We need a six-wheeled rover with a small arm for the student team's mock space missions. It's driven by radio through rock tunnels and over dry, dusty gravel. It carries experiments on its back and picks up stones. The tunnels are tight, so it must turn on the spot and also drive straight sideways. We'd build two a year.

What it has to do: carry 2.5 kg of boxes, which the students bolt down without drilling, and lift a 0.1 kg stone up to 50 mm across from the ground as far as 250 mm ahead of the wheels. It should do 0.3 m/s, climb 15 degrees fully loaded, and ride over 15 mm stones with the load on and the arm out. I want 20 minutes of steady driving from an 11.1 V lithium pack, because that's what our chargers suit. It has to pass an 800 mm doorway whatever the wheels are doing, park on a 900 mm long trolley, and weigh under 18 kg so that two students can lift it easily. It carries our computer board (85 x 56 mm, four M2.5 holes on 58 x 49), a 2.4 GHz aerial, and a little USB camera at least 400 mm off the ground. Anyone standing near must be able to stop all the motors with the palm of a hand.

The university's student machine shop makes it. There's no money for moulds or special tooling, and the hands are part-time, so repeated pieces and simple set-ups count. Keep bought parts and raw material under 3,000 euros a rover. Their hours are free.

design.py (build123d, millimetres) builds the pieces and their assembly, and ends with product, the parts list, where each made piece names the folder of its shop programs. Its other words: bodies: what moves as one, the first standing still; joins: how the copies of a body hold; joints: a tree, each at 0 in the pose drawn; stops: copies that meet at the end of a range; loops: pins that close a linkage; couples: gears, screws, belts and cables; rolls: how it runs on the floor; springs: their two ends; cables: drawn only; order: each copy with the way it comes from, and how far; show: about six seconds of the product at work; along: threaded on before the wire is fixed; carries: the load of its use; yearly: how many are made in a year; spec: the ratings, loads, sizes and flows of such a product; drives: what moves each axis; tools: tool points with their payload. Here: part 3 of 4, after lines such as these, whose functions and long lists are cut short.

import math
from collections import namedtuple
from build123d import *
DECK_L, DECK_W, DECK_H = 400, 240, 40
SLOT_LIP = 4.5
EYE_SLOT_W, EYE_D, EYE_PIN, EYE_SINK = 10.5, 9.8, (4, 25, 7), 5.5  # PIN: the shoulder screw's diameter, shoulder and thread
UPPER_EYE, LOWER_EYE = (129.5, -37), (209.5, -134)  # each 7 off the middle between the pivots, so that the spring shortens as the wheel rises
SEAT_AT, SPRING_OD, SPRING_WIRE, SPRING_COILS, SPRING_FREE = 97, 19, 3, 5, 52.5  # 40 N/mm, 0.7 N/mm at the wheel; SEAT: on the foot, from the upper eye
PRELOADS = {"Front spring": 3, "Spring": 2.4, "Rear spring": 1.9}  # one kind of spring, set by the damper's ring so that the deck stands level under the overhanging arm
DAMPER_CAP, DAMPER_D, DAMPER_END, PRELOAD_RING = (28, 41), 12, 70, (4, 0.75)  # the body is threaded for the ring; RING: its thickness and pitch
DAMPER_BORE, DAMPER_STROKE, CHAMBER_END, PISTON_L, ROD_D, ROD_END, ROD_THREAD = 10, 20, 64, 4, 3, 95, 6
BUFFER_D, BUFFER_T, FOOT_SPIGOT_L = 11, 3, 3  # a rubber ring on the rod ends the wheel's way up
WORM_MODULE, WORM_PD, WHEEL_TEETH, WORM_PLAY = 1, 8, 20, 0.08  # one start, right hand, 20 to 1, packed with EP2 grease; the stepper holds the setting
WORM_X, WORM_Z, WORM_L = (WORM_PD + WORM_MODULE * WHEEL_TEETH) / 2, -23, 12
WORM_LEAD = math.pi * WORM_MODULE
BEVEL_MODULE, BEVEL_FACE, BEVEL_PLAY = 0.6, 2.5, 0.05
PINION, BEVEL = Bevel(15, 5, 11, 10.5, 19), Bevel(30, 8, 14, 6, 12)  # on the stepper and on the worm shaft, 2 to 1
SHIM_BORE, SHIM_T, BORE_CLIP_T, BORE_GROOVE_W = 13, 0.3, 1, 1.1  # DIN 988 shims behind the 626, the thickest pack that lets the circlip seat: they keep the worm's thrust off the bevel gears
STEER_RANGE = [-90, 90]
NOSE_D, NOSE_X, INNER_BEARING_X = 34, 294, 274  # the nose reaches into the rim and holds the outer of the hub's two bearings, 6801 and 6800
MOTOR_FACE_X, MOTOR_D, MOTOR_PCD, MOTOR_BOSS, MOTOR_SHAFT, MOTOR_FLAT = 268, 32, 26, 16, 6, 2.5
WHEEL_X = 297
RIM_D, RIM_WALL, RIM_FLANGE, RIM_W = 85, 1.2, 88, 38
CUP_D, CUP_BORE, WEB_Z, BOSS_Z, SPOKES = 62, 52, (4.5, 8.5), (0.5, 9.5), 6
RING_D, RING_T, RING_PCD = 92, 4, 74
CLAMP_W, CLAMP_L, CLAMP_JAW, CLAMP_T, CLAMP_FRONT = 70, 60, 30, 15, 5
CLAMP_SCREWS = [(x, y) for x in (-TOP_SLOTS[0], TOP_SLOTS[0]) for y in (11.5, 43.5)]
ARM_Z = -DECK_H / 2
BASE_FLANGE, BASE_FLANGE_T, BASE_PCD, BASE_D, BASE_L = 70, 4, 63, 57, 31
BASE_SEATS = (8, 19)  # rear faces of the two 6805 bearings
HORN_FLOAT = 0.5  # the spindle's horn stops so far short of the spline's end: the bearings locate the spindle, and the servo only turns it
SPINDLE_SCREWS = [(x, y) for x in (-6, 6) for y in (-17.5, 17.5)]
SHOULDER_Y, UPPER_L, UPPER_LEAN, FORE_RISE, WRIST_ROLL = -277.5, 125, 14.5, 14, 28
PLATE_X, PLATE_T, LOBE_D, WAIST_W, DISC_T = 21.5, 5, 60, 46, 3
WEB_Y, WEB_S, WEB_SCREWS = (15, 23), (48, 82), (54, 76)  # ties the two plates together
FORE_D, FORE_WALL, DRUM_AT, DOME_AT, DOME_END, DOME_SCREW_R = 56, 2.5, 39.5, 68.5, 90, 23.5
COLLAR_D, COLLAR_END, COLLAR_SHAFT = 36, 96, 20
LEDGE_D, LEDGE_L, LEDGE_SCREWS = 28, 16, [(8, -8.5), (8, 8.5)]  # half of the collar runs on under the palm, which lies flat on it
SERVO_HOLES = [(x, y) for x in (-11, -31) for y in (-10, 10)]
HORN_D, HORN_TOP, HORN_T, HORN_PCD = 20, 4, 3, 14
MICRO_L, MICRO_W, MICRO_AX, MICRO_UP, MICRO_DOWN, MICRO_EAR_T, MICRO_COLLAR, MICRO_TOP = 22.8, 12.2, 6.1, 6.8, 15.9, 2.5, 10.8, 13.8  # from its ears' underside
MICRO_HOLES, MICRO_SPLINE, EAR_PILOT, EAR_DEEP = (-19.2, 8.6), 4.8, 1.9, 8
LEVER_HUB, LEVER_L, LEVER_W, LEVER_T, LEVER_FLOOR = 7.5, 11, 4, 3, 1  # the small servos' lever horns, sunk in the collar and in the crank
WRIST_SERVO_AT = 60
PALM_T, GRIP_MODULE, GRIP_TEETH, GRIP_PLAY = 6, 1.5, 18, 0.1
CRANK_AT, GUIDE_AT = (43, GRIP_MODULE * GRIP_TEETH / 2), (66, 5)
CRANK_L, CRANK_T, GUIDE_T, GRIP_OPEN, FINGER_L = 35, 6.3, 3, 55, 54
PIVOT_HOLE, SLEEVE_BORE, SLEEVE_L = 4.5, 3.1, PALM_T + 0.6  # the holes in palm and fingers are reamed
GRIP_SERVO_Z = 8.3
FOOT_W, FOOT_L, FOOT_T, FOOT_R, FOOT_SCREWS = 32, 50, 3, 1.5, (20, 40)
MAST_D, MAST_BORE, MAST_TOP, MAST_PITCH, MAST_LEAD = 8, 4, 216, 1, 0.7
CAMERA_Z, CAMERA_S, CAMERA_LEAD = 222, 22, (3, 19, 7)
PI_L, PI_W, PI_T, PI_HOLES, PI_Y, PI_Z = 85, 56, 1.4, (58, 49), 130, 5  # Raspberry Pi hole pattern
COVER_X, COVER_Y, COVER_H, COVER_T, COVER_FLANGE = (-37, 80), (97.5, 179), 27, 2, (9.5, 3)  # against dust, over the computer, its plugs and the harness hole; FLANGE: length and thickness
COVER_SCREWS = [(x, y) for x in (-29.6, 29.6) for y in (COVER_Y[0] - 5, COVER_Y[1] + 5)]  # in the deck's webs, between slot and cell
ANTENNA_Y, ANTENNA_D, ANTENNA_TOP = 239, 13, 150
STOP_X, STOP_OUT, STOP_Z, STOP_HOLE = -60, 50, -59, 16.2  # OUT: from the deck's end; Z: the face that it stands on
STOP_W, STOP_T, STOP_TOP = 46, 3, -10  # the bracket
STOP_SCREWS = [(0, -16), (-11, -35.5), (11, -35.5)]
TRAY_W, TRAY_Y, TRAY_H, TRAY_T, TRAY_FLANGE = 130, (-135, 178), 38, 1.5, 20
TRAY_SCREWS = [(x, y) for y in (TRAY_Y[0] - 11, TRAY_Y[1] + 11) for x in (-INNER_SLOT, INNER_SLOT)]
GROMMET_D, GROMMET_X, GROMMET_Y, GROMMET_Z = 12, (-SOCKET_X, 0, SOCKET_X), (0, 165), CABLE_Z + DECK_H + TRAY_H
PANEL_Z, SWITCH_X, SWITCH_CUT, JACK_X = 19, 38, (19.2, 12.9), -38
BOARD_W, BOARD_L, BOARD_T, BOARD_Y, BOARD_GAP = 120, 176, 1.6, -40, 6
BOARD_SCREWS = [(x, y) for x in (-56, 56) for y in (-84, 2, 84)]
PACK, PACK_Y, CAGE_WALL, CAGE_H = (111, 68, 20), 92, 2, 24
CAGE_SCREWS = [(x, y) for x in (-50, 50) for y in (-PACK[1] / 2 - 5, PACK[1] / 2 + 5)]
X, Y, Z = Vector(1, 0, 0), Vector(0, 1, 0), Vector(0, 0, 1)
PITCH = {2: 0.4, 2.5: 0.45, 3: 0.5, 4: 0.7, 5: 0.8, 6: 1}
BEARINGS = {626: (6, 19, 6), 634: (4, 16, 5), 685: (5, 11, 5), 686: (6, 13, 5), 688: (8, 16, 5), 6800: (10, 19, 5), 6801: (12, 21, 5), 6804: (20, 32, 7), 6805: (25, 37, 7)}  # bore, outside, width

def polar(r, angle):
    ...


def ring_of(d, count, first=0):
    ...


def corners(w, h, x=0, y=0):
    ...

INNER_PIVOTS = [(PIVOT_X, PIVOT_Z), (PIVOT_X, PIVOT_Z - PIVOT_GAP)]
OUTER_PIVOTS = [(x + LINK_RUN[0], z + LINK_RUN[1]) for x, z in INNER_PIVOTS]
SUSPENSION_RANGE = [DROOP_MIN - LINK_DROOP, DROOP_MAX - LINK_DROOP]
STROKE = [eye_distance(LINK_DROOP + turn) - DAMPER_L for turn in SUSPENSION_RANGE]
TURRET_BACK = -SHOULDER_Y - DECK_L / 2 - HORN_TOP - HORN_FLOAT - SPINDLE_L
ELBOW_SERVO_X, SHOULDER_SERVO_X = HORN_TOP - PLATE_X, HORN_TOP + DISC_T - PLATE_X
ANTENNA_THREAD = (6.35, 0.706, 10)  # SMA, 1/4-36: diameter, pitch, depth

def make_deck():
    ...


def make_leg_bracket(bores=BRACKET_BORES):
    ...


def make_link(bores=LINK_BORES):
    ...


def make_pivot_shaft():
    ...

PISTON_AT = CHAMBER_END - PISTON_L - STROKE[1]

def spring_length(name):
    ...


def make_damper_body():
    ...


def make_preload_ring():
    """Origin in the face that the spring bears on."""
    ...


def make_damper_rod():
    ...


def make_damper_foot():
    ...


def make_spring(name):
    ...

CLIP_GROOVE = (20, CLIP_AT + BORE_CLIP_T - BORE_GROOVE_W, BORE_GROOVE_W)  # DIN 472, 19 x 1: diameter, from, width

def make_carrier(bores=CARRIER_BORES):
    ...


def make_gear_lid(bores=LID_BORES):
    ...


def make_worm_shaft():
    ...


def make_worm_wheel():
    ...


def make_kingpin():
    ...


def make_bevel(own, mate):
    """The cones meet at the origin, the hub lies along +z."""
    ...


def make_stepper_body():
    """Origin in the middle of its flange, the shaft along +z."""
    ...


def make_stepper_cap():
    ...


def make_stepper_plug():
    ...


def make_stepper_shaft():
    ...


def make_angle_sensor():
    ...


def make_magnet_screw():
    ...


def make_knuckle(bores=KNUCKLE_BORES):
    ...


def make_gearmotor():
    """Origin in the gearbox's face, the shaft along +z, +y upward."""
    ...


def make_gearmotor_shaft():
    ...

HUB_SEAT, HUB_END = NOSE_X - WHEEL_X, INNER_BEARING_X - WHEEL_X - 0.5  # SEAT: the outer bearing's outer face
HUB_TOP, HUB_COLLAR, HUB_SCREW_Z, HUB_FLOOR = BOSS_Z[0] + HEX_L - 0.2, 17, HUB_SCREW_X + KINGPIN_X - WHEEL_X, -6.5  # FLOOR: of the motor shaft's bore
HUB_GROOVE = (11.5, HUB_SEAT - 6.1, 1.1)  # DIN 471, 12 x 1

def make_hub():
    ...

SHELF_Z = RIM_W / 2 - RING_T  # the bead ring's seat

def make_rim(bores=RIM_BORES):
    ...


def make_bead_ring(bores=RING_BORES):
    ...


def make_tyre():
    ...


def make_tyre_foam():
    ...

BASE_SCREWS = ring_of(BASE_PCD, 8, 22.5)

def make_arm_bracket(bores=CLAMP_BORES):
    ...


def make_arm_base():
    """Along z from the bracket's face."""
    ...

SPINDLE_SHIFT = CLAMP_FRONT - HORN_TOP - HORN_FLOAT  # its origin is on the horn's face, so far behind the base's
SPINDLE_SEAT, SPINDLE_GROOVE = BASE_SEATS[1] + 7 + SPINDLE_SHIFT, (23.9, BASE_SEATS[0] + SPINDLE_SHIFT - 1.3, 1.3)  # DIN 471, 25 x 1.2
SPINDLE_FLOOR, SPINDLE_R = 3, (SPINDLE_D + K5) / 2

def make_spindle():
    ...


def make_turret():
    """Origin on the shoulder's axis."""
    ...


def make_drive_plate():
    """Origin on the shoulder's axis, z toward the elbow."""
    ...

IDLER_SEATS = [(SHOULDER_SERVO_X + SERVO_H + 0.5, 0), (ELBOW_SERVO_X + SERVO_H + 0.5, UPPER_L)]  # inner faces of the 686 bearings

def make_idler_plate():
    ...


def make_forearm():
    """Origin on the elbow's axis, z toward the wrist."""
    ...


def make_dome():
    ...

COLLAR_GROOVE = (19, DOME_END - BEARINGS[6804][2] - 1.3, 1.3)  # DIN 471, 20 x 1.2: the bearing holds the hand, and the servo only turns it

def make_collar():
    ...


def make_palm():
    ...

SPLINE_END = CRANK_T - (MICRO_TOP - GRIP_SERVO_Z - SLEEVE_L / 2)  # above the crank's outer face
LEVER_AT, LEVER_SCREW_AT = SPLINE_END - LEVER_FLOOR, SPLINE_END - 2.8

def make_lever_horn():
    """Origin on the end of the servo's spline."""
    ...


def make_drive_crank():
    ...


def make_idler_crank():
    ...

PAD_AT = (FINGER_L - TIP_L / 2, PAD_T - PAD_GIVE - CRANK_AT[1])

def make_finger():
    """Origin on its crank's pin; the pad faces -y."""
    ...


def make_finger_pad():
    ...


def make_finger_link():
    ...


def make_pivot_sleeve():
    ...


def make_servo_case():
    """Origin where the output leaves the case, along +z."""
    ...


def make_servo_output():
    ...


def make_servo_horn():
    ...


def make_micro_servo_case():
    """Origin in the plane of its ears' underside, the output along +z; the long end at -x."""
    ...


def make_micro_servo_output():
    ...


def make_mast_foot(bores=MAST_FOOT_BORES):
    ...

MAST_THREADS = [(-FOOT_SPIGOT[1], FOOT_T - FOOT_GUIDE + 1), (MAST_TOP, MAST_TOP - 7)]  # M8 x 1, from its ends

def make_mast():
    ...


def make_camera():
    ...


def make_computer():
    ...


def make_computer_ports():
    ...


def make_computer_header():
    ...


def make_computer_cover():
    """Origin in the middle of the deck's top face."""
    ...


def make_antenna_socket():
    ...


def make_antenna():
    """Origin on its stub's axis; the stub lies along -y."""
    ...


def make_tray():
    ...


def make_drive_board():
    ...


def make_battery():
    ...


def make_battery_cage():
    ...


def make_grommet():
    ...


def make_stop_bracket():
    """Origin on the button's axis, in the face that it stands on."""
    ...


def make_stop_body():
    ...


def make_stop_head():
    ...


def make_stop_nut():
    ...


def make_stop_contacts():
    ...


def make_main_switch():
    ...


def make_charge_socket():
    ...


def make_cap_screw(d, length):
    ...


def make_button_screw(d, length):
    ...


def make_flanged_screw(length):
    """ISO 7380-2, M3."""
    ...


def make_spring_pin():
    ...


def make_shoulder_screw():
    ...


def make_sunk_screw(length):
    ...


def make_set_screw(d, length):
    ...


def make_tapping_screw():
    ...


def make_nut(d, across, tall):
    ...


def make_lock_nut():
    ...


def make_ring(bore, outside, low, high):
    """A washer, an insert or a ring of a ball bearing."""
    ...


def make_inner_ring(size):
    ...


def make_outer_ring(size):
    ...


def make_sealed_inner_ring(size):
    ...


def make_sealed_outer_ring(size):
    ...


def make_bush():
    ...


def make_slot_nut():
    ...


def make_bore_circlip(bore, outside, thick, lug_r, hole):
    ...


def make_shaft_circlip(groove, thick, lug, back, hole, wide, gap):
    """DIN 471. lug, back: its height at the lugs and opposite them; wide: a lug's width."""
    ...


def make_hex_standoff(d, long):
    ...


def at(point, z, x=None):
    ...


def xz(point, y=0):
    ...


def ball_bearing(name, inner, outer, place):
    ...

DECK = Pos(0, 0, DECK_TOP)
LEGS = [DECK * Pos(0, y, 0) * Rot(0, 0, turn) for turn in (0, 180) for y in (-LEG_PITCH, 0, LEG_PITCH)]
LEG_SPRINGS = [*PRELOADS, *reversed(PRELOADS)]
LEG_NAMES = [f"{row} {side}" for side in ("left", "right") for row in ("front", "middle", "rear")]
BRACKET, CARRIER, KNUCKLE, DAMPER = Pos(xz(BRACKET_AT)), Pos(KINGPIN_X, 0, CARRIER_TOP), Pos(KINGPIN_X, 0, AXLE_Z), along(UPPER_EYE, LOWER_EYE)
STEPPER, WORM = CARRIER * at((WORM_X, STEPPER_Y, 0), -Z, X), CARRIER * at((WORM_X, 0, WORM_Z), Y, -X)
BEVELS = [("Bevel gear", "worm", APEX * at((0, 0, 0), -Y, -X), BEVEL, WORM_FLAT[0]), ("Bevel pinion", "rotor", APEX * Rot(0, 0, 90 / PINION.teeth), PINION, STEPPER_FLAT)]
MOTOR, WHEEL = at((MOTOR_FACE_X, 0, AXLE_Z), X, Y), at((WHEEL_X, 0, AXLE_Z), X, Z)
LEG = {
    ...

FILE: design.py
    "Gearmotor screw": [("knuckle", MOTOR * Pos(x, y, NOSE_X - MOTOR_FACE_X)) for x, y in ring_of(MOTOR_PCD, 4, 45)],
    **ball_bearing("Wheel bearing", "wheel", "knuckle", WHEEL * Pos(0, 0, INNER_BEARING_X - WHEEL_X)),
    **ball_bearing("Outer wheel bearing", "wheel", "knuckle", WHEEL * Pos(0, 0, HUB_SEAT - 5)), "Hub circlip": [("wheel", WHEEL * Pos(0, 0, HUB_GROOVE[1] + 0.1))],
    "Hub": [("wheel", WHEEL)], "Hub set screw": [("wheel", WHEEL * at((MOTOR_FLAT + 4, 0, HUB_SCREW_Z), X))],
    "Rim": [("wheel", WHEEL)], "Tyre": [("wheel", WHEEL)], "Tyre foam": [("wheel", WHEEL)], "Bead ring": [("wheel", WHEEL * Pos(0, 0, SHELF_Z))],
    "Bead screw": [("wheel", WHEEL * Pos(x, y, RIM_W / 2)) for x, y in ring_of(RING_PCD, SPOKES)],
    "Wheel screw": [("wheel", WHEEL * Pos(0, 0, BOSS_Z[1] - 2))],
}

CLAMP = DECK * Pos(0, -DECK_L / 2, 0)
BASE, BASE_SERVO = CLAMP * at((0, -CLAMP_FRONT, ARM_Z), -Y, X), CLAMP * at((0, 0, ARM_Z), -Y, Z)
SPINDLE = BASE * Pos(0, 0, -SPINDLE_SHIFT)
TURRET = DECK * Pos(0, SHOULDER_Y, ARM_Z)
UPPER = TURRET * Rot(UPPER_LEAN, 0, 0)
FORE = at((UPPER * Pos(0, 0, UPPER_L)).position, Vector(0, *polar(1, 180 - FORE_RISE)), X)
WRIST = FORE * Rot(0, 0, -WRIST_ROLL)
PALM = WRIST * at((0, 0, COLLAR_END), X, Z)
SERVOS = [BASE_SERVO, TURRET * at((SHOULDER_SERVO_X, 0, 0), -X, -Y), FORE * at((ELBOW_SERVO_X, 0, 0), -X, -Z)]
HORNS = [("turret", BASE_SERVO), ("upper arm", UPPER * at((SHOULDER_SERVO_X, 0, 0), -X, Z)), ("upper arm", UPPER * at((ELBOW_SERVO_X, 0, UPPER_L), -X, Z))]
MICROS = [FORE * Pos(0, 0, WRIST_SERVO_AT), PALM * at((CRANK_AT[0], -CRANK_AT[1], GRIP_SERVO_Z), -Z, X)]
JAWS = [(-1, "drive"), (1, "idler")]
CRANKS, GUIDES = ([PALM * Pos(x, s * y, 0) * Rot(0, 0, s * GRIP_OPEN) for s, _ in JAWS] for x, y in (CRANK_AT, GUIDE_AT))
CRANK_PINS = [("idler crank", CRANKS[1]), *[(f"{jaw} crank", p * Pos(CRANK_L, 0, 0)) for (_, jaw), p in zip(JAWS, CRANKS)]]
GUIDE_PINS = [(f"{jaw} guide", p * Pos(x, 0, 0)) for (_, jaw), p in zip(JAWS, GUIDES) for x in (0, CRANK_L)]
FINGERS = [(f"{jaw} finger", p * Pos(CRANK_L, 0, 0) * Rot(0, 0, -s * GRIP_OPEN) * Rot(90 - 90 * s, 0, 0)) for (s, jaw), p in zip(JAWS, CRANKS)]
HALF = SLEEVE_L / 2
TRAY, PI = DECK * Pos(0, 0, -DECK_H - TRAY_H), DECK * Pos(0, PI_Y, PI_Z)
BELOW = DECK * at((0, 0, -DECK_H), -Z, -X)
STOP = DECK * Pos(STOP_X, DECK_L / 2 + STOP_OUT, STOP_Z)
PANEL, BOARD, BATTERY = TRAY * at((0, TRAY_Y[1], PANEL_Z), Y, X), BELOW * Pos(0, BOARD_Y, BOARD_GAP), BELOW * Pos(0, PACK_Y, 0)

REST = {
    "Deck": [("frame", DECK)],
    "Arm bracket": [("frame", CLAMP)],
    "Arm slot nut": [("frame", CLAMP * at((x, y, -SLOT_LIP), Z, Y)) for x, y in CLAMP_SCREWS],
    "Arm bracket screw": [("frame", CLAMP * Pos(x, y, CLAMP_T - 6.5)) for x, y in CLAMP_SCREWS],
    "Servo case": list(zip(("frame", "turret", "forearm"), SERVOS)), "Servo output": HORNS, "Servo horn": [("turret", BASE_SERVO * Pos(0, 0, HORN_FLOAT)), *HORNS[1:]],
    "Servo screw": [(body, place * Pos(x, y, deep)) for body, place, holes, deep in zip(("frame", "turret", "forearm"), SERVOS, (SERVO_HOLES[:2], SERVO_HOLES, SERVO_HOLES), (CLAMP_FRONT - 2.2, 1.5, 1.5)) for x, y in holes],
    "Horn centre screw": [(body, place * Pos(0, 0, HORN_TOP)) for body, place in HORNS[1:]],
    "Arm base": [("frame", BASE)], "Base screw": [("frame", BASE * Pos(x, y, BASE_FLANGE_T)) for x, y in BASE_SCREWS],
    "Base bearing inner ring": [("turret", BASE * Pos(0, 0, z)) for z in BASE_SEATS], "Base bearing outer ring": [("frame", BASE * Pos(0, 0, z)) for z in BASE_SEATS],
    "Spindle": [("turret", SPINDLE)], "Shaft circlip": [("turret", SPINDLE * Pos(0, 0, SPINDLE_GROOVE[1] + 0.1))],
    "Spindle horn screw": [("turret", SPINDLE * Pos(x, y, SPINDLE_FLOOR)) for x, y in ring_of(HORN_PCD, 4, 45)],
    "Spindle flange screw": [("turret", SPINDLE * at((x, y, SPINDLE_SEAT + 1), -Z)) for x, y in SPINDLE_SCREWS],
    "Turret": [("turret", TURRET)],
    "Insert": [*[("turret", TURRET * at((x, TURRET_BACK, z), Y)) for x, z in SPINDLE_SCREWS], *[("upper arm", UPPER * at((-PLATE_X, sum(WEB_Y) / 2, z), -X)) for z in WEB_SCREWS],
               *[("forearm", FORE * at((0, s * DOME_SCREW_R, DOME_AT), -Z)) for s in (-1, 1)]],
    "Drive plate": [("upper arm", UPPER)], "Idler plate": [("upper arm", UPPER)],
    "Plate screw": [*[("upper arm", UPPER * at((1 - PLATE_X - PLATE_T, y, z), -X)) for y, z in ring_of(HORN_PCD, 4, 45)], *[("upper arm", UPPER * at((-PLATE_X - PLATE_T, sum(WEB_Y) / 2, z), -X)) for z in WEB_SCREWS]],
    "Elbow screw": [("upper arm", UPPER * at((-PLATE_X - PLATE_T, y, UPPER_L + z), -X)) for y, z in ring_of(HORN_PCD, 4, 45)],
    "Idler bearing inner ring": [(body, UPPER * at((x, 0, z), X)) for body, (x, z) in zip(("turret", "forearm"), IDLER_SEATS)],
    "Idler bearing outer ring": [("upper arm", UPPER * at((x, 0, z), X)) for x, z in IDLER_SEATS],
    "Forearm": [("forearm", FORE)], "Dome": [("forearm", FORE)],
    "Dome screw": [("forearm", FORE * at((0, s * DOME_SCREW_R, DRUM_AT), -Z)) for s in (-1, 1)],
    **ball_bearing("Wrist bearing", "hand", "forearm", FORE * Pos(0, 0, DOME_END - 7)),
    "Micro servo case": list(zip(("forearm", "hand"), MICROS)), "Micro servo output": list(zip(("hand", "drive crank"), MICROS)),
    "Ear screw": [*[("forearm", MICROS[0] * Pos(x, 0, MICRO_EAR_T)) for x in MICRO_HOLES], *[("hand", MICROS[1] * at((x, 0, 0), -Z)) for x in MICRO_HOLES]],
    "Wrist horn screw": [("hand", MICROS[0] * Pos(0, 0, MICRO_TOP + LEVER_FLOOR))], "Spline screw": [("drive crank", MICROS[1] * Pos(0, 0, MICRO_TOP + SPLINE_END - LEVER_SCREW_AT))],
    "Collar": [("hand", WRIST)], "Wrist circlip": [("hand", WRIST * Pos(0, 0, COLLAR_GROOVE[1] + 0.1))],
    "Palm": [("hand", PALM)], "Palm screw": [("hand", PALM * Pos(x, y, PALM_T / 2)) for x, y in LEDGE_SCREWS],
    "Lever horn": [(body, place * Pos(0, 0, MICRO_TOP) * Rot(0, 0, turn)) for body, place, turn in zip(("hand", "drive crank"), MICROS, (180 - WRIST_ROLL, GRIP_OPEN))],
    **{f"{jaw.title()} crank": [(f"{jaw} crank", p * Pos(0, 0, -HALF - CRANK_T))] for (_, jaw), p in zip(JAWS, CRANKS)},
    "Finger": FINGERS, "Finger pad": [(body, p * at((*PAD_AT, 0), -Y, X)) for body, p in FINGERS],
    "Finger link": [(f"{jaw} guide", p * Pos(0, 0, z)) for (_, jaw), p in zip(JAWS, GUIDES) for z in (HALF, -HALF - GUIDE_T)],
    "Pivot sleeve": CRANK_PINS + GUIDE_PINS, "Pivot washer": [(body, p * Pos(0, 0, HALF)) for body, p in CRANK_PINS],
    "Pivot screw": [(body, p * Pos(0, 0, HALF + t)) for pins, t in ((CRANK_PINS, 0.5), (GUIDE_PINS, GUIDE_T)) for body, p in pins],
    "Pivot nut": [(body, p * at((0, 0, -HALF - t), -Z)) for pins, t in ((CRANK_PINS, CRANK_T), (GUIDE_PINS, GUIDE_T)) for body, p in pins],
    "Mast foot": [("frame", DECK)], "Foot screw": [("frame", DECK * Pos(x, y, FOOT_T)) for x, y in corners(*FOOT_SCREWS)],
    "Mast": [("frame", DECK)], "Camera": [("frame", DECK * Pos(0, 0, CAMERA_Z))],
    "Computer standoff": [("frame", PI * Pos(x, y, -PI_Z)) for x, y in corners(*PI_HOLES)],
    "Computer": [("frame", PI)], "Computer ports": [("frame", PI)], "Computer header": [("frame", PI)],
    "Computer screw": [("frame", PI * Pos(x, y, PI_T)) for x, y in corners(*PI_HOLES)],
    "Computer cover": [("frame", DECK)], "Cover screw": [("frame", DECK * Pos(x, y, COVER_FLANGE[1])) for x, y in COVER_SCREWS],
    "Antenna socket": [("frame", DECK * at((0, DECK_L / 2, ARM_Z), Y))], "Antenna": [("frame", DECK * Pos(0, ANTENNA_Y, ARM_Z))],
    "Tray": [("frame", TRAY)],
    "Tray slot nut": [("frame", DECK * at((x, y, SLOT_LIP - DECK_H), -Z, -Y if y > 0 else Y)) for x, y in TRAY_SCREWS],
    "Tray screw": [("frame", TRAY * at((x, y, TRAY_H - TRAY_T), -Z)) for x, y in TRAY_SCREWS],
    "Grommet": [*[("frame", TRAY * at((s * TRAY_W / 2, y, GROMMET_Z), s * X, Z)) for s in (1, -1) for y in GROMMET_Y], *[("frame", TRAY * at((x, TRAY_Y[0], GROMMET_Z), -Y, Z)) for x in GROMMET_X],
                ("frame", TRAY * at((0, TRAY_Y[1], GROMMET_Z), Y, Z))],
    "Board standoff": [("frame", BOARD * Pos(x, y, -BOARD_GAP)) for x, y in BOARD_SCREWS],
    "Drive board": [("frame", BOARD)], "Board screw": [("frame", BOARD * Pos(x, y, BOARD_T)) for x, y in BOARD_SCREWS],
    "Battery": [("frame", BATTERY)], "Battery cage": [("frame", BATTERY)], "Cage screw": [("frame", BATTERY * Pos(x, y, CAGE_H)) for x, y in CAGE_SCREWS],
    "Stop bracket": [("frame", STOP)], "Stop bracket screw": [("frame", DECK * at((STOP_X + x, DECK_L / 2 + STOP_T, z), Y)) for x, z in STOP_SCREWS],
    "Stop button body": [("frame", STOP)], "Stop button head": [("frame", STOP)], "Stop button nut": [("frame", STOP * Pos(0, 0, 2 - STOP_T))], "Stop button contacts": [("frame", STOP)],
    "Main switch": [("frame", PANEL * Pos(SWITCH_X, 0, 0))], "Charge socket": [("frame", PANEL * Pos(JACK_X, 0, 0))], "Socket nut": [("frame", PANEL * at((JACK_X, 0, -TRAY_T), -Z))],
}


def of_leg(body, k):
    return body if body == "frame" else f"{LEG_NAMES[k]} {body}"


SPRING_TOPS = [(name, of_leg("damper", k), leg * DAMPER * Pos(0, 0, SEAT_AT - spring_length(name))) for k, (name, leg) in enumerate(zip(LEG_SPRINGS, LEGS))]
COPIES = {**{name: [(of_leg(body, k), leg * place) for k, leg in enumerate(LEGS) for body, place in own] for name, own in LEG.items()},
          **{name: [(body, place) for own, body, place in SPRING_TOPS if own == name] for name in PRELOADS}, "Preload ring": [(body, place) for _, body, place in SPRING_TOPS], **REST}


def copies(name, shape):
    return [place * shape for _, place in COPIES[name]]


if __name__ == "__main__":
    assembly = Compound(children=[
        *copies("Leg bracket", make_leg_bracket()),  # Leg bracket
        *copies("Leg slot nut", make_slot_nut()),  # Leg slot nut
        *copies("Leg screw", make_cap_screw(6, 16)),  # Leg screw
        *copies("Bush", make_bush()),  # Bush
        *copies("Pivot shaft", make_pivot_shaft()),  # Pivot shaft
        *copies("Link", make_link()),  # Link
        *copies("Link screw", make_flanged_screw(10)),  # Link screw
        *copies("Damper body", make_damper_body()),  # Damper body
        *copies("Damper rod", make_damper_rod()),  # Damper rod
        *copies("Damper foot", make_damper_foot()),  # Damper foot
        *copies("Preload ring", make_preload_ring()),  # Preload ring
        *copies("Bump rubber", make_ring(ROD_D, BUFFER_D, 0, BUFFER_T)),  # Bump rubber
        *copies("Front spring", make_spring("Front spring")),  # Front spring
        *copies("Spring", make_spring("Spring")),  # Spring
        *copies("Rear spring", make_spring("Rear spring")),  # Rear spring
        *copies("Eye screw", make_shoulder_screw()),  # Eye screw
        *copies("Carrier", make_carrier()),  # Carrier
        *copies("Gear lid", make_gear_lid()),  # Gear lid
        *copies("Lid screw", make_cap_screw(2.5, 8)),  # Lid screw
        *copies("Stepper body", make_stepper_body()),  # Stepper body
        *copies("Stepper cap", make_stepper_cap()),  # Stepper cap
        *copies("Stepper plug", make_stepper_plug()),  # Stepper plug
        *copies("Stepper shaft", make_stepper_shaft()),  # Stepper shaft
        *copies("Stepper screw", make_cap_screw(2.5, 55)),  # Stepper screw
        *copies("Bevel pinion", make_bevel(PINION, BEVEL)),  # Bevel pinion
        *copies("Bevel gear", make_bevel(BEVEL, PINION)),  # Bevel gear
        *copies("Bevel set screw", make_set_screw(3, 3)),  # Bevel set screw
        *copies("Worm shaft", make_worm_shaft()),  # Worm shaft
        *copies("Worm nose bearing inner ring", make_inner_ring(634)),  # Worm nose bearing inner ring
        *copies("Worm nose bearing outer ring", make_outer_ring(634)),  # Worm nose bearing outer ring
        *copies("Worm tail bearing inner ring", make_sealed_inner_ring(626)),  # Worm tail bearing inner ring
        *copies("Worm tail bearing outer ring", make_sealed_outer_ring(626)),  # Worm tail bearing outer ring
        *copies("Worm shim", make_ring(SHIM_BORE, BEARINGS[626][1] - 0.1, 0, SHIM_T)),  # Worm shim
        *copies("Bore circlip", make_bore_circlip(16.4, CLIP_GROOVE[0], BORE_CLIP_T, 6.8, 1.9)),  # Bore circlip
        *copies("Worm wheel", make_worm_wheel()),  # Worm wheel
        *copies("Kingpin", make_kingpin()),  # Kingpin
        *copies("Wheel pin", make_spring_pin()),  # Wheel pin
        *copies("Lower kingpin bearing inner ring", make_inner_ring(688)),  # Lower kingpin bearing inner ring
        *copies("Lower kingpin bearing outer ring", make_outer_ring(688)),  # Lower kingpin bearing outer ring
        *copies("Upper kingpin bearing inner ring", make_inner_ring(685)),  # Upper kingpin bearing inner ring
        *copies("Upper kingpin bearing outer ring", make_outer_ring(685)),  # Upper kingpin bearing outer ring
        *copies("Magnet screw", make_magnet_screw()),  # Magnet screw
        *copies("Angle sensor", make_angle_sensor()),  # Angle sensor
        *copies("Sensor set screw", make_set_screw(3, 6)),  # Sensor set screw
        *copies("Flange screw", make_cap_screw(3, 6)),  # Flange screw
        *copies("Knuckle", make_knuckle()),  # Knuckle
        *copies("Gearmotor", make_gearmotor()),  # Gearmotor
        *copies("Gearmotor shaft", make_gearmotor_shaft()),  # Gearmotor shaft
        *copies("Gearmotor screw", make_flanged_screw(30)),  # Gearmotor screw
        *copies("Wheel bearing inner ring", make_inner_ring(6800)),  # Wheel bearing inner ring
        *copies("Wheel bearing outer ring", make_outer_ring(6800)),  # Wheel bearing outer ring
        *copies("Outer wheel bearing inner ring", make_inner_ring(6801)),  # Outer wheel bearing inner ring
        *copies("Outer wheel bearing outer ring", make_outer_ring(6801)),  # Outer wheel bearing outer ring
        *copies("Hub", make_hub()),  # Hub
        *copies("Hub circlip", make_shaft_circlip(HUB_GROOVE[0], 1, 3.3, 1.8, 1.7, 3.4, 3.3)),  # Hub circlip
        *copies("Hub set screw", make_set_screw(4, 4)),  # Hub set screw
        *copies("Rim", make_rim()),  # Rim
        *copies("Tyre", make_tyre()),  # Tyre
        *copies("Tyre foam", make_tyre_foam()),  # Tyre foam
        *copies("Bead ring", make_bead_ring()),  # Bead ring
        *copies("Bead screw", make_sunk_screw(8)),  # Bead screw
        *copies("Wheel screw", make_button_screw(4, 8)),  # Wheel screw
        *copies("Deck", make_deck()),  # Deck
        *copies("Arm bracket", make_arm_bracket()),  # Arm bracket
        *copies("Arm slot nut", make_slot_nut()),  # Arm slot nut
        *copies("Arm bracket screw", make_cap_screw(6, 20)),  # Arm bracket screw
        *copies("Servo case", make_servo_case()),  # Servo case
        *copies("Servo output", make_servo_output()),  # Servo output
        *copies("Servo horn", make_servo_horn()),  # Servo horn
        *copies("Servo screw", make_cap_screw(2, 6)),  # Servo screw
        *copies("Horn centre screw", make_button_screw(3, 6)),  # Horn centre screw
        *copies("Arm base", make_arm_base()),  # Arm base
        *copies("Base screw", make_button_screw(3, 8)),  # Base screw
        *copies("Base bearing inner ring", make_inner_ring(6805)),  # Base bearing inner ring
        *copies("Base bearing outer ring", make_outer_ring(6805)),  # Base bearing outer ring
        *copies("Spindle", make_spindle()),  # Spindle
        *copies("Shaft circlip", make_shaft_circlip(SPINDLE_GROOVE[0], 1.2, 4.4, 3, 2, 4, 4.2)),  # Shaft circlip
        *copies("Spindle horn screw", make_cap_screw(3, 6)),  # Spindle horn screw
        *copies("Spindle flange screw", make_sunk_screw(10)),  # Spindle flange screw
        *copies("Turret", make_turret()),  # Turret
        *copies("Insert", make_ring(3, 4, -4, 0)),  # Insert
        *copies("Drive plate", make_drive_plate()),  # Drive plate
        *copies("Idler plate", make_idler_plate()),  # Idler plate
        *copies("Plate screw", make_button_screw(3, 10)),  # Plate screw
        *copies("Elbow screw", make_button_screw(3, 8)),  # Elbow screw
        *copies("Idler bearing inner ring", make_inner_ring(686)),  # Idler bearing inner ring
        *copies("Idler bearing outer ring", make_outer_ring(686)),  # Idler bearing outer ring
        *copies("Forearm", make_forearm()),  # Forearm
        *copies("Dome", make_dome()),  # Dome
        *copies("Dome screw", make_cap_screw(3, 35)),  # Dome screw
        *copies("Wrist bearing inner ring", make_inner_ring(6804)),  # Wrist bearing inner ring
        *copies("Wrist bearing outer ring", make_outer_ring(6804)),  # Wrist bearing outer ring
        *copies("Micro servo case", make_micro_servo_case()),  # Micro servo case
        *copies("Micro servo output", make_micro_servo_output()),  # Micro servo output
        *copies("Ear screw", make_tapping_screw()),  # Ear screw
        *copies("Wrist horn screw", make_cap_screw(2, 4)),  # Wrist horn screw
        *copies("Spline screw", make_cap_screw(2, 6)),  # Spline screw
        *copies("Collar", make_collar()),  # Collar
        *copies("Wrist circlip", make_shaft_circlip(COLLAR_GROOVE[0], 1.2, 4, 2.6, 2, 4, 3.6)),  # Wrist circlip
        *copies("Palm", make_palm()),  # Palm
        *copies("Palm screw", make_flanged_screw(12)),  # Palm screw
        *copies("Lever horn", make_lever_horn()),  # Lever horn
        *copies("Drive crank", make_drive_crank()),  # Drive crank
        *copies("Idler crank", make_idler_crank()),  # Idler crank
        *copies("Finger", make_finger()),  # Finger
        *copies("Finger pad", make_finger_pad()),  # Finger pad
        *copies("Finger link", make_finger_link()),  # Finger link
        *copies("Pivot sleeve", make_pivot_sleeve()),  # Pivot sleeve
        *copies("Pivot washer", make_ring(3.2, 7, 0, 0.5)),  # Pivot washer
        *copies("Pivot screw", make_button_screw(3, 18)),  # Pivot screw
        *copies("Pivot nut", make_lock_nut()),  # Pivot nut
        *copies("Mast foot", make_mast_foot()),  # Mast foot
        *copies("Foot screw", make_button_screw(3, 8)),  # Foot screw
        *copies("Mast", make_mast()),  # Mast
        *copies("Camera", make_camera()),  # Camera
        *copies("Computer standoff", make_hex_standoff(2.5, PI_Z)),  # Computer standoff
        *copies("Computer", make_computer()),  # Computer
        *copies("Computer ports", make_computer_ports()),  # Computer ports
        *copies("Computer header", make_computer_header()),  # Computer header
        *copies("Computer screw", make_cap_screw(2.5, 4)),  # Computer screw
        *copies("Computer cover", make_computer_cover()),  # Computer cover
        *copies("Cover screw", make_button_screw(3, 8)),  # Cover screw
        *copies("Antenna socket", make_antenna_socket()),  # Antenna socket
        *copies("Antenna", make_antenna()),  # Antenna
        *copies("Tray", make_tray()),  # Tray
        *copies("Tray slot nut", make_slot_nut()),  # Tray slot nut
        *copies("Tray screw", make_button_screw(6, 12)),  # Tray screw
        *copies("Grommet", make_grommet()),  # Grommet
        *copies("Board standoff", make_hex_standoff(3, BOARD_GAP)),  # Board standoff
        *copies("Drive board", make_drive_board()),  # Drive board
        *copies("Board screw", make_cap_screw(3, 5)),  # Board screw
        *copies("Battery", make_battery()),  # Battery
        *copies("Battery cage", make_battery_cage()),  # Battery cage
        *copies("Cage screw", make_button_screw(3, 30)),  # Cage screw
        *copies("Stop bracket", make_stop_bracket()),  # Stop bracket
        *copies("Stop bracket screw", make_button_screw(4, 10)),  # Stop bracket screw
        *copies("Stop button body", make_stop_body()),  # Stop button body
        *copies("Stop button head", make_stop_head()),  # Stop button head
        *copies("Stop button nut", make_stop_nut()),  # Stop button nut
        *copies("Stop button contacts", make_stop_contacts()),  # Stop button contacts
        *copies("Main switch", make_main_switch()),  # Main switch
        *copies("Charge socket", make_charge_socket()),  # Charge socket
        *copies("Socket nut", make_nut(8, 13, 4)),  # Socket nut
    ])


# ---- The product
def names(name, *which):
    return [f"{name}-{k + 1}" for k in which or range(len(COPIES[name]))]


def point(place, *p):
    return [round(v, 3) for v in (place * Pos(*p)).position] if p else [round(v, 3) for v in place.position]


def way(place, v):
    return [round(c, 5) for c in (place * Pos(v)).position - place.position]


def put(what, place, v, travel):
    return {"put": what, "from": way(place, v), "travel": travel}


def hinge(name, on, moves, place, axis, **more):
    return {"name": name, "type": "hinge", "on": on, "moves": moves, "at": point(place), "axis": way(place, axis), **more}

def thread(male, d, start, end, pitch=None):
    return {"male": male, "d": d, "pitch": pitch or PITCH[d], "from": list(start), "to": list(end)}


def made(name, material, finish, **more):
    return {name: {"folder": name.lower().replace(" ", "_"), "material": material, "finish": finish, **more}}


def unit(bought, material, finish, grams, **more):
    return {"bought": bought, "material": material, "finish": finish, "grams": grams, **more}


def rings(name, size):
    return {f"{name} {ring} ring": {"bought": f"BEARING {size}"} for ring in ("inner", "outer")}


def sealed_rings(name, size, *grams):
    bought = "ball bearing {}-2RS, {} x {} x {}".format(size, *BEARINGS[size])
    return {f"{name} {ring} ring": unit(bought, "bearing steel 100Cr6", "steel", own) for ring, own in zip(("inner", "outer"), grams)}


def standoff(d, long, grams):
    return unit(f"male-female hexagon standoff M{d} x {long} + 6, {d + 2.5:g} across flats, brass", "brass", "brass", grams,
                threads=[thread(True, d, (0, 0, -1.5 * PITCH[d]), (0, 0, -6)), thread(False, d, (0, 0, long), (0, 0, 1.5))])


def flanged(length, grams):
    return unit(f"flanged button head screw ISO 7380-2 M3 x {length}, 10.9", "alloy steel 10.9", "blackened steel", grams, threads=[thread(True, 3, (0, 0, 0), (0, 0, -length))])


def bevel(gear, grams):
    at_screw = gear.back - 2.5
    return unit(f"bevel gear, module {BEVEL_MODULE}, {gear.teeth} teeth, 2 to 1, bore {gear.bore}", "steel C45", "steel", grams, threads=[thread(False, 3, (gear.bore / 2, 0, at_screw), (gear.hub / 2, 0, at_screw))])


def black(size):
    return {"bought": size, "finish": "blackened steel"}


ALU, BLUE, DARK = "aluminium 6061-T6", "#0a0a8c plastic", "#1a1a1a plastic"
GREY, SPRING_BLUE = "#a9aebd anodised aluminium", "#1818b4 paint"
STEPPER_NAME, MOTOR_NAME = "hybrid stepper motor 28 x 28 x 51 with through holes and plug, shaft 5 x 15, 1.5 A, 0.18 N m", "planetary gear motor 32 mm, 12 V, 100:1, 55 rpm, 0.7 N m, 0.9 A, encoder"
SERVO_NAME, MICRO_NAME = "serial bus servo 45 x 25 x 29, steel gears 345:1, idler stub, 12 V, 1.5 N m, 4.9 at stall", "micro bus servo 23 x 12, metal gears, 6 V, 0.15 N m, 0.45 at stall"
DAMPER_NAME, TYRE_NAME, PI_NAME = "model-car oil damper, 10 mm bore, 20 mm stroke, threaded body, plain eye, 5000 cSt", "model-car tyre 120 x 40 with foam insert", "single-board computer 85 x 56, 5 V 2.5 A, with radio and U.FL socket"
STOP_NAME = "emergency stop button 16 mm, 30 mm head, twist release, 2 NC"
SLOT_NUT = unit("T-slot nut for profile, slot 8, M6, drop-in with ball, steel", "mild steel", "zinc steel", 13.8, threads=[thread(False, 6, (0, 0, 1.2), (0, 0, -6.4))])

PIECES = {
    **made("Deck", "aluminium 6063-T6", "#a8a6a6 anodised aluminium"),
    **made("Leg bracket", ALU, GREY), **made("Link", ALU, GREY), **made("Carrier", ALU, GREY), **made("Gear lid", ALU, GREY), **made("Knuckle", ALU, "#9a9cb0 anodised aluminium"),
    **made("Pivot shaft", "stainless steel 303", "stainless steel"), **made("Damper foot", ALU, "aluminium"),
    **made("Front spring", "spring steel", SPRING_BLUE), **made("Spring", "spring steel", SPRING_BLUE), **made("Rear spring", "spring steel", SPRING_BLUE),
    **made("Worm shaft", "case-hardening steel 16MnCr5", "steel"), **made("Kingpin", "alloy steel 42CrMo4", "blackened steel"),
    **made("Hub", "aluminium 7075-T6", "aluminium"), **made("Rim", ALU, "aluminium"), **made("Bead ring", "acetal (POM)", DARK),
    **made("Arm bracket", ALU, GREY), **made("Arm base", "PETG", "#0808d8 plastic"), **made("Spindle", ALU, "aluminium"),
    **made("Turret", "PETG", BLUE), **made("Drive plate", "PETG", BLUE), **made("Idler plate", "PETG", BLUE), **made("Forearm", "PETG", BLUE), **made("Dome", "PETG", BLUE),
    **made("Collar", ALU, "#0c0c0c anodised aluminium"), **made("Palm", "PETG", DARK), **made("Drive crank", "PETG", DARK), **made("Idler crank", "PETG", DARK), **made("Finger", "PETG", DARK),
    **made("Finger link", ALU, "aluminium"), **made("Pivot sleeve", "brass C360", "brass"),
    **made("Mast foot", ALU, GREY), **made("Mast", "aluminium 7075-T6", GREY, threads=[thread(True, MAST_D, (0, 0, a), (0, 0, b), MAST_PITCH) for a, b in MAST_THREADS]),
    **made("Tray", "aluminium 5052-H32", "aluminium"), **made("Battery cage", "PETG", DARK), **made("Computer cover", "PETG", DARK), **made("Drive board", "FR4", "green"),
    **made("Stop bracket", "aluminium 5052-H32", "yellow paint"), **made("Finger pad", "rubber", "black rubber"),
    "Leg slot nut": SLOT_NUT, "Arm slot nut": SLOT_NUT, "Tray slot nut": SLOT_NUT,
    "Eye screw": unit("shoulder screw 4 x 25, M3, 12.9", "alloy steel 12.9", "blackened steel", 3.6, threads=[thread(True, 3, (0, 0, -EYE_PIN[1] - 1.5), (0, 0, -EYE_PIN[1] - EYE_PIN[2]))]),
    "Bush": unit("flanged plain bush 6 x 8 x 6, flange 12, plastic", "filled pa6 with solid lubricant", "dark grey plastic", 0.28),
    "Damper body": unit(DAMPER_NAME, "aluminium", GREY, 20, threads=[thread(True, DAMPER_D, (0, 0, DAMPER_CAP[1]), (0, 0, DAMPER_CAP[1] + 15), PRELOAD_RING[1])]),
    "Preload ring": unit(DAMPER_NAME, "aluminium", GREY, 1.8, threads=[thread(False, DAMPER_D, (0, 0, 0), (0, 0, -PRELOAD_RING[0]), PRELOAD_RING[1])]),
    "Damper rod": unit(DAMPER_NAME, "steel", "steel", 3, threads=[thread(True, ROD_D, (0, 0, ROD_END - ROD_THREAD), (0, 0, ROD_END))]),
    "Bump rubber": unit("rubber washer 3 x 11 x 3, NBR, 90 Shore A", "rubber", "black rubber", 0.3),
    "Stepper body": unit(STEPPER_NAME, "laminated steel", "black paint", 190),
    "Stepper cap": unit(STEPPER_NAME, "die-cast aluminium", "#d8cfc6 paint", 1.6), "Stepper plug": unit(STEPPER_NAME, "pa6", "#55504c plastic", 0.7), "Stepper shaft": unit(STEPPER_NAME, "stainless steel 303", "ground steel", 3.5),
    "Bevel pinion": bevel(PINION, 5.6), "Bevel gear": bevel(BEVEL, 7.8),
    "Worm wheel": unit("throated worm wheel, module 1, 20 teeth, for a one-start right-hand worm at 14 centres, bore 8, pin hole 3", "phosphor bronze", "bronze", 23),
    "Wheel pin": unit("slotted spring pin ISO 8752 3 x 12, heavy duty, 6.32 kN", "spring steel", "oiled spring steel", 0.4, flexible=True),
    **sealed_rings("Worm nose bearing", 634, 1.2, 4), **sealed_rings("Worm tail bearing", 626, 2.2, 6.2),  # they close the gear room's two ends
    **rings("Lower kingpin bearing", 688), **rings("Upper kingpin bearing", 685), **rings("Wheel bearing", 6800),
    **rings("Outer wheel bearing", 6801), **rings("Base bearing", 6805), **rings("Idler bearing", 686), **rings("Wrist bearing", 6804),
    "Worm shim": unit(f"shim ring {SHIM_BORE} x {BEARINGS[626][1]} x {SHIM_T}, steel, DIN 988, chosen at assembly from 0.1, 0.15, 0.2, 0.3 and 0.5", "steel strip, cold rolled", "oiled steel", 0.35),
    "Bore circlip": unit("bore circlip DIN 472 19 x 1, groove 20 x 1.1", "spring steel", "blackened spring steel", 0.8),
    "Hub circlip": unit("shaft circlip DIN 471 12 x 1, groove 11.5 x 1.1", "spring steel", "blackened spring steel", 0.5),
    "Wrist circlip": unit("shaft circlip DIN 471 20 x 1.2, groove 19 x 1.3", "spring steel", "blackened spring steel", 1.3),
    "Shaft circlip": unit("shaft circlip DIN 471 25 x 1.2, groove 23.9 x 1.3", "spring steel", "blackened spring steel", 1.8),
    "Magnet screw": unit("screw M3 x 6 with a diametric magnet in its head", "stainless steel", "steel", 0.9, threads=[thread(True, 3, (0, 0, 0), (0, 0, -6))]),
    "Angle sensor": unit("absolute magnetic angle sensor, potted in a metal can 12 x 4, 3.3 V", "aluminium", "black anodised aluminium", 1),
    "Gearmotor": unit(MOTOR_NAME, "steel and zinc", "#9fa2b4 zinc steel", 265, threads=[thread(False, 3, (x, y, 0), (x, y, -5.5)) for x, y in ring_of(MOTOR_PCD, 4, 45)]),
    "Gearmotor shaft": unit(MOTOR_NAME, "steel C45", "steel", 5.5),
    "Tyre": unit(TYRE_NAME, "rubber", "black rubber", 95), "Tyre foam": unit(TYRE_NAME, "foam", "dark grey foam", 6),
    "Servo case": unit(SERVO_NAME, "aluminium", "black anodised aluminium", 71, threads=[thread(False, 2, (x, y, 0), (x, y, -5.5)) for x, y in SERVO_HOLES]),
    "Servo output": unit(SERVO_NAME, "steel", "steel", 1, threads=[thread(False, 3, (0, 0, 3), (0, 0, -2.5))]),
    "Servo horn": unit("round servo horn 20 mm, 25-tooth spline, 4 x M3", "aluminium", "aluminium", 2.2, threads=[thread(False, 3, (x, y, HORN_TOP), (x, y, HORN_TOP - HORN_T)) for x, y in ring_of(HORN_PCD, 4, 45)]),
    "Lever horn": unit("single-arm servo horn 11 mm, 20-tooth spline", "aluminium", "aluminium", 0.6),
    "Micro servo case": unit(MICRO_NAME, "pa6, glass-filled", "black plastic", 19), "Micro servo output": unit(MICRO_NAME, "steel", "steel", 0.7, threads=[thread(False, 2, (0, 0, MICRO_TOP), (0, 0, MICRO_TOP - 4.2))]),
    "Camera": unit("miniature USB camera 22 x 22 with plug-in lead, 5 V 0.2 A, M8 x 1 mount", "zinc", "black paint", 16, threads=[thread(False, MAST_D, (0, 0, -CAMERA_S / 2 - 2), (0, 0, MAST_TOP - CAMERA_Z), MAST_PITCH)]),
    "Computer": unit(PI_NAME, "FR4", "#0b6b45 plastic", 20), "Computer ports": unit(PI_NAME, "tinned steel", "#c9c9c4 steel", 17), "Computer header": unit(PI_NAME, "pa6", "black plastic", 6),
    "Computer standoff": standoff(2.5, PI_Z, 1), "Board standoff": standoff(3, BOARD_GAP, 1.4),
    "Antenna socket": unit("SMA bulkhead socket with coaxial lead and U.FL plug", "brass", "brass", 4, threads=[thread(True, ANTENNA_THREAD[0], (0, 0, a), (0, 0, b), ANTENNA_THREAD[1]) for a, b in ((0, -8), (2, 9))]),
    "Antenna": unit("rod antenna 2.4 GHz, 5 dBi, SMA", "TPE", "#1e1e1e plastic", 24, threads=[thread(False, ANTENNA_THREAD[0], (0, DECK_L / 2 + 2 - ANTENNA_Y, 0), (0, DECK_L / 2 + 10 - ANTENNA_Y, 0), ANTENNA_THREAD[1])]),
    "Battery": unit("lithium-ion battery pack 3S2P of high-drain cells, 11.1 V 5.2 Ah, 40 A, with protection board, thermistor and XT60 plug", "pvc", "blue plastic", 300),
    "Grommet": unit("slit rubber grommet for a 12 mm hole, 12 x 8, 1.5 mm panel", "rubber", "black rubber", 0.9),
    "Stop button body": unit(STOP_NAME, "pa6", "black plastic", 5, threads=[thread(True, 16, (0, 0, -9.5), (0, 0, -0.5), 1)]), "Stop button head": unit(STOP_NAME, "pa6", "red plastic", 6),
    "Stop button nut": unit(STOP_NAME, "pa6", "grey plastic", 1.5, threads=[thread(False, 16, (0, 0, -5.9), (0, 0, -2), 1)]), "Stop button contacts": unit(STOP_NAME, "pa6", "grey plastic", 5),
    "Main switch": {"bought": "SWITCH rocker"}, "Charge socket": {"bought": "JACK 5.5x2.1"}, "Socket nut": {"bought": "ISO4035 M8x1"},
    "Insert": {"bought": "INSERT M3x4"}, "Ear screw": black("TAPPING 2.2x9.5"),
    "Pivot washer": black("ISO7089 M3"), "Pivot nut": black("ISO10511 M3"),
    "Leg screw": black("ISO4762 M6x16"), "Link screw": flanged(10, 0.8), "Lid screw": black("ISO4762 M2.5x8"),
    "Stepper screw": black("ISO4762 M2.5x55"), "Bevel set screw": black("ISO4026 M3x3"), "Flange screw": black("ISO4762 M3x6"), "Gearmotor screw": flanged(30, 1.7),
    "Hub set screw": black("ISO4026 M4x4"), "Sensor set screw": black("ISO4026 M3x6"), "Bead screw": black("ISO10642 M3x8"), "Wheel screw": {"bought": "ISO7380 M4x8"}, "Arm bracket screw": black("ISO4762 M6x20"),
    "Servo screw": black("ISO4762 M2x6"), "Horn centre screw": black("ISO7380 M3x6"), "Base screw": black("ISO7380 M3x8"), "Spindle horn screw": black("ISO4762 M3x6"),
    "Spindle flange screw": black("ISO10642 M3x10"), "Plate screw": black("ISO7380 M3x10"), "Elbow screw": black("ISO7380 M3x8"), "Dome screw": black("ISO4762 M3x35"),
    "Wrist horn screw": black("ISO4762 M2x4"), "Spline screw": black("ISO4762 M2x6"), "Palm screw": flanged(12, 0.9), "Pivot screw": black("ISO7380 M3x18"), "Foot screw": black("ISO7380 M3x8"),
    "Computer screw": black("ISO4762 M2.5x4"), "Cover screw": black("ISO7380 M3x8"), "Tray screw": black("ISO7380 M6x12"), "Board screw": black("ISO4762 M3x5"), "Cage screw": black("ISO7380 M3x30"), "Stop bracket screw": black("ISO7380 M4x10"),
}

BODIES = {"frame": []}
for piece, own in COPIES.items():
    for copy, (body, _) in zip(names(piece), own):
        BODIES.setdefault(body, []).append(copy)
JOINS, JOINTS, LOOPS, COUPLES, STOPS, SPRINGS, DRIVES, LEG_ORDER = ([] for _ in range(8))


def add_leg(k):
    leg, (spring_name, _, spring_top) = LEGS[k], SPRING_TOPS[k]
    spring, ring = names(spring_name, k // 3), names("Preload ring", k)

    def n(name, *which):
        return names(name, *[k * len(LEG[name]) + j for j in which or range(len(LEG[name]))])

    def one(name, j=0):
        return n(name, j)[0]

    def both(name):
        return [one(f"{name} inner ring"), one(f"{name} outer ring")]

    def own(body):
        return of_leg(body, k)

    def step(what, v, travel):
        return put(what, leg, v, travel)

    def group(name, *steps):
        return {"group": own(name), "steps": list(steps)}

    JOINS.extend([one("Bush", j), one("Leg bracket" if j < 4 else "Carrier"), "press"] for j in range(8))
    # The other ring of each of these bearings, but for the worm's nose bearing and the kingpin's lower one, is a push fit
    JOINS.extend([one(tight), one(seat), "press"] for tight, seat in (
        ("Worm nose bearing outer ring", "Carrier"), ("Worm nose bearing inner ring", "Worm shaft"), ("Worm tail bearing inner ring", "Worm shaft"),
        ("Lower kingpin bearing inner ring", "Kingpin"), ("Lower kingpin bearing outer ring", "Gear lid"),
        ("Upper kingpin bearing outer ring", "Carrier"), ("Wheel bearing outer ring", "Knuckle"), ("Outer wheel bearing inner ring", "Hub"), ("Wheel pin", "Kingpin"), ("Wheel pin", "Worm wheel")))
    JOINS.extend([[one("Tyre"), one("Rim"), "glue"], [one("Bore circlip"), one("Carrier"), "snap"], [one("Hub circlip"), one("Hub"), "snap"]])

    upper, lower, top, bottom = (leg * Pos(xz(p)) for p in INNER_PIVOTS + OUTER_PIVOTS)
    JOINTS.extend([
        hinge(own("suspension"), "frame", own("upper links"), upper, Y, range=SUSPENSION_RANGE),
        hinge(own("lower pivot"), "frame", own("lower links"), lower, Y),
        hinge(own("outer pivot"), own("upper links"), own("carrier"), top, Y),
        hinge(own("damper eye"), "frame", own("damper"), leg * DAMPER, Y),
        {**hinge(own("stroke"), own("damper"), own("damper rod"), leg * DAMPER * Pos(0, 0, PISTON_AT), Z, range=[round(s, 3) for s in STROKE], lifted=True), "type": "slide"},
        hinge(own("steering"), own("carrier"), own("knuckle"), leg * CARRIER * Pos(0, 0, WORM_Z), Z, range=STEER_RANGE),
        hinge(own("worm"), own("carrier"), own("worm"), leg * WORM, Z),
        hinge(own("rotor"), own("carrier"), own("rotor"), leg * STEPPER, -Z),
        hinge(own("wheel"), own("knuckle"), own("wheel"), leg * WHEEL, Z)])
    LOOPS.extend([{"between": [own("lower links"), own("carrier")], "at": point(bottom), "axis": way(leg, Y)},
                  {"between": [own("damper rod"), own("carrier")], "at": point(leg, xz(LOWER_EYE)), "axis": way(leg, Y)}])
    COUPLES.extend([{"follows": own("worm"), "drive": own("steering"), "ratio": -WHEEL_TEETH, "between": [one("Worm shaft"), one("Worm wheel")]},
                    {"follows": own("rotor"), "drive": own("worm"), "ratio": BEVEL.teeth / PINION.teeth, "between": [one("Bevel pinion"), one("Bevel gear")]}])
    STOPS.extend({"joint": own("stroke"), "at": round(end, 3), "between": [one(piece), one("Damper body")]} for end, piece in zip(STROKE, ("Bump rubber", "Damper rod")))
    SPRINGS.append({"copy": spring[0], "from": [own("damper"), point(spring_top)], "to": [own("damper rod"), point(leg * DAMPER, 0, 0, SEAT_AT)]})
    # Steering peak: the stepper's 0.125 N m at 500 rpm x 40 x 0.43. The wheel's pull makes 0.8 N m about the kingpin, and 2.07 at its peak.
    DRIVES.extend([{"joint": own("steering"), "by": [one("Stepper body"), one("Stepper shaft")], "rated": 1.2, "peak": 2.1, "speed": 75, "brake": False},
                   {"joint": own("wheel"), "by": [one("Gearmotor"), one("Gearmotor shaft")], "rated": 0.7, "peak": 1.8, "speed": 330, "brake": False}])  # at 0.9 A, and at the bridge's 2 A

    LEG_ORDER.extend([
        group("lid unit", {"put": n("Gear lid")}, step(both("Lower kingpin bearing"), -Z, 8)),
        group("kingpin unit", {"put": n("Kingpin")}, step(["@" + own("lid unit")], Z, 35), step(n("Worm wheel"), Z, 28), step(n("Wheel pin"), Y, 16)),  # a sleeve through the lid presses on the inner ring
        group("worm unit", {"put": n("Worm shaft")}, step(n("Bevel gear"), Y, 27), step(n("Bevel set screw", 0), -X, 8), step(both("Worm tail bearing"), Y, 8)),
        group("stepper unit", {"put": [one(f"Stepper {part}") for part in ("body", "cap", "plug", "shaft")]}, step(n("Bevel pinion"), -Z, 14), put(n("Bevel set screw", 1), leg * BEVELS[1][2], X, 16)),
        group("knuckle unit", {"put": n("Knuckle")}, step(both("Wheel bearing"), X, 24)),
        group("hub unit", {"put": n("Hub")}, step(both("Outer wheel bearing"), -X, 24), step(n("Hub circlip"), -X, 18)),
        group("carrier unit", {"put": n("Carrier")}, step(n("Bush", 4, 6), -Y, 8), step(n("Bush", 5, 7), Y, 28), step(both("Worm nose bearing"), Y, 60), step(both("Upper kingpin bearing"), Z, 28),
              step(["@" + own("kingpin unit")], -Z, 36), step(n("Lid screw"), -Z, 16),
              {"put": ["@" + own("worm unit")], "path": [way(leg, 6 * WORM_LEAD * Y), way(leg, 42 * Y)], "lead": round(WORM_LEAD, 4), "at": point(leg * WORM)},  # a drift in the front hole backs the inner ring
              step(n("Worm shim"), Y, 5), step(n("Bore circlip"), Y, 5), step(["@" + own("stepper unit")], Z, 40), step(n("Stepper screw"), Z, 62), step(n("Magnet screw"), Z, 30), step(n("Angle sensor"), Z, 20), step(n("Sensor set screw"), -X, 22),
              step(["@" + own("knuckle unit")], -Z, 10), step(n("Flange screw"), -Z, 45), step(n("Gearmotor") + n("Gearmotor shaft"), -X, 90), step(["@" + own("hub unit")], X, 24),
              step(n("Gearmotor screw"), X, 34), step(n("Hub set screw"), Z, 20), step(n("Pivot shaft", 2, 3), -Y, 55)),
        group("damper unit", {"put": n("Damper body") + n("Damper rod") + ring}, put(n("Bump rubber"), leg * DAMPER, Z, 25), put(spring, leg * DAMPER, Z, 56), put(n("Damper foot"), leg * DAMPER, Z, 22)),
        group("wheel unit", {"put": n("Rim")}, step(n("Tyre") + n("Tyre foam"), X, 45), step(n("Bead ring"), X, 10), step(n("Bead screw"), X, 14)),
        group("leg", {"put": n("Leg bracket")}, step(n("Bush", 0, 2), -Y, 8), step(n("Bush", 1, 3), Y, 8), step(n("Pivot shaft", 0, 1), -Y, 55),
              step(["@" + own("damper unit")], X, 20), step(n("Eye screw", 0), -Y, 38), step(["@" + own("carrier unit")], X, 20), step(n("Eye screw", 1), -Y, 38),
              step(n("Link", 0, 2), -Y, 10), step(n("Link", 1, 3), Y, 25), step(n("Link screw", 0, 2, 4, 6), -Y, 16), step(n("Link screw", 1, 3, 5, 7), Y, 28),
              step(["@" + own("wheel unit")], X, 30), step(n("Wheel screw"), X, 25)),
        step(["@" + own("leg")], X, 60), step(n("Leg screw"), -Z, 45)])


for k in range(len(LEGS)):
    add_leg(k)

# The mast, and every screw in a metal thread that has no lock nut, goes in with threadlocker, which no join names
JOINS += [*[[insert, holder, "press"] for insert, holder in zip(names("Insert"), ["Turret-1"] * 4 + ["Idler plate-1"] * 2 + ["Dome-1"] * 2)],  # knurled, and melted in
          *[[horn, output, "press"] for horn, output in zip(names("Servo horn") + names("Lever horn"), names("Servo output") + names("Micro servo output"))],  # splines that push on
          *[[f"Base bearing {ring} ring-{k}", seat, how] for k in (1, 2) for ring, seat, how in (("inner", "Spindle-1", "press"), ("outer", "Arm base-1", "glue"))],
          *[[outer, "Idler plate-1", "glue"] for outer in names("Idler bearing outer ring")],
          ["Wrist bearing inner ring-1", "Collar-1", "press"], ["Wrist bearing outer ring-1", "Dome-1", "glue"], ["Wrist circlip-1", "Collar-1", "snap"],
          ["Shaft circlip-1", "Spindle-1", "snap"], *[[pad, finger, "glue"] for pad, finger in zip(names("Finger pad"), names("Finger"))], *[[grommet, "Tray-1", "snap"] for grommet in names("Grommet")],
          ["Main switch-1", "Tray-1", "press"],  # it snaps in by clips of its own
          ["Computer ports-1", "Computer-1", "solder"], ["Computer header-1", "Computer-1", "solder"]]
JOINTS += [hinge("arm base", "frame", "turret", BASE, Z, range=[-90, 90]), hinge("shoulder", "turret", "upper arm", TURRET, X, range=[-42, 138]),
           hinge("elbow", "upper arm", "forearm", FORE, X, range=[-90, 60]), hinge("wrist", "forearm", "hand", FORE * Pos(0, 0, DOME_END), Z, range=[-90, 90]),
           hinge("grip", "hand", "drive crank", CRANKS[0], Z, range=[0, GRIP_OPEN]), hinge("idler crank", "hand", "idler crank", CRANKS[1], Z)]
for (_, jaw), crank_place, guide_place in zip(JAWS, CRANKS, GUIDES):
    JOINTS += [hinge(f"{jaw} finger", f"{jaw} crank", f"{jaw} finger", crank_place * Pos(CRANK_L, 0, 0), Z), hinge(f"{jaw} guide", "hand", f"{jaw} guide", guide_place, Z)]
    LOOPS.append({"between": [f"{jaw} guide", f"{jaw} finger"], "at": point(guide_place, CRANK_L, 0, 0), "axis": way(PALM, Z)})
COUPLES.append({"follows": "idler crank", "drive": "grip", "ratio": -1, "between": ["Idler crank-1", "Drive crank-1"]})
DRIVES += [*[{"joint": joint, "by": [f"Servo case-{k + 1}", f"Servo output-{k + 1}"], "rated": 1.5, "peak": 3, "speed": speed, "brake": False} for k, (joint, speed) in enumerate((("arm base", 45), ("shoulder", 45), ("elbow", 60)))],  # peak: at their 2.7 A limit
           *[{"joint": joint, "by": [f"Micro servo case-{k + 1}", f"Micro servo output-{k + 1}"], "rated": 0.15, "peak": 0.45, "speed": speed, "brake": False} for k, (joint, speed) in enumerate((("wrist", 90), ("grip", 60)))]]


def pair(name, k=0):
    return names(f"{name} inner ring", k) + names(f"{name} outer ring", k)


def servo(kind, k):
    return names(f"{kind} case", k) + names(f"{kind} output", k)


ORDER = [
    {"put": ["Deck-1"]},
    *[put([nut], DECK, math.copysign(1, place.position.Y) * Y, DECK_L / 2 + 20 - abs(place.position.Y))
      for nut, (_, place) in sorted(((nut, c) for piece in ("Leg slot nut", "Tray slot nut", "Arm slot nut") for nut, c in zip(names(piece), COPIES[piece])), key=lambda e: abs(e[1][1].position.Y))],
    *LEG_ORDER,
    put(names("Board standoff"), DECK, -Z, 10), put(["Drive board-1"], DECK, -Z, 30), put(names("Board screw"), DECK, -Z, 30),
    put(["Battery-1"], DECK, -Z, 30), put(["Battery cage-1"], DECK, -Z, 30), put(names("Cage screw"), DECK, -Z, 35),
    {"group": "tray", "steps": [
        {"put": ["Tray-1"]}, put(names("Grommet", 0, 1), DECK, X, 8), put(names("Grommet", 2, 3), DECK, -X, 8), put(names("Grommet", 4, 5, 6), DECK, -Y, 26),
        put(names("Grommet", 7), DECK, Y, 26),
        put(["Main switch-1", "Charge socket-1"], DECK, Y, 40), {"put": ["Socket nut-1"], "path": [[0, -15, 0], [0, 0, 35]]}]},
    put(["@tray"], DECK, -Z, 60), put(names("Tray screw"), DECK, -Z, 50),
    put(["Stop bracket-1"], DECK, Y, 10), put(names("Stop bracket screw"), DECK, Y, 14),
    put(["Stop button body-1", "Stop button head-1"], DECK, Z, 35), put(["Stop button nut-1"], DECK, -Z, 15), put(["Stop button contacts-1"], DECK, -Z, 15),
    {"group": "arm bracket", "steps": [{"put": ["Arm bracket-1"]}, put(servo("Servo", 0), DECK, Y, 62), put(names("Servo screw", 0, 1), DECK, -Y, 10)]},
    put(["@arm bracket"], DECK, -Y, 62), put(names("Arm bracket screw"), DECK, Z, 26),
    {"group": "turret", "steps": [
        {"put": ["Turret-1"]}, put(names("Insert", 0, 1, 2, 3), DECK, Y, 8), put(servo("Servo", 1), DECK, X, 45), put(names("Servo screw", 2, 3, 4, 5), DECK, -X, 16),
        put(names("Servo horn", 1), DECK, -X, 12), put(names("Horn centre screw", 0), DECK, -X, 14)]},
    {"group": "spindle", "steps": [{"put": ["Spindle-1"]}, put(names("Servo horn", 0), DECK, Y, 8), put(names("Spindle horn screw"), DECK, -Y, 40), put(["@turret"], DECK, -Y, 10), put(names("Spindle flange screw"), DECK, Y, 45),
                                   put(pair("Base bearing", 1), DECK, Y, 35)]},
    {"group": "arm base", "steps": [{"put": ["Arm base-1"]}, put(["@spindle"], DECK, -Y, 40), put(pair("Base bearing", 0), DECK, Y, 24), put(["Shaft circlip-1"], DECK, Y, 16)]},
    put(["@arm base"], DECK, -Y, 12), *[{"put": [screw], "path": [[0, -12, 0], way(BASE, Vector(x, y, 0))]} for screw, (x, y) in zip(names("Base screw"), BASE_SCREWS)],
    {"group": "collar", "steps": [{"put": ["Collar-1"]}, put(pair("Wrist bearing"), FORE, -Z, 22), put(["Wrist circlip-1"], FORE, -Z, 14)]},
    {"group": "dome", "steps": [{"put": ["Dome-1"]}, put(names("Insert", 6, 7), FORE, -Z, 8), put(["@collar"], FORE, Z, 22)]},
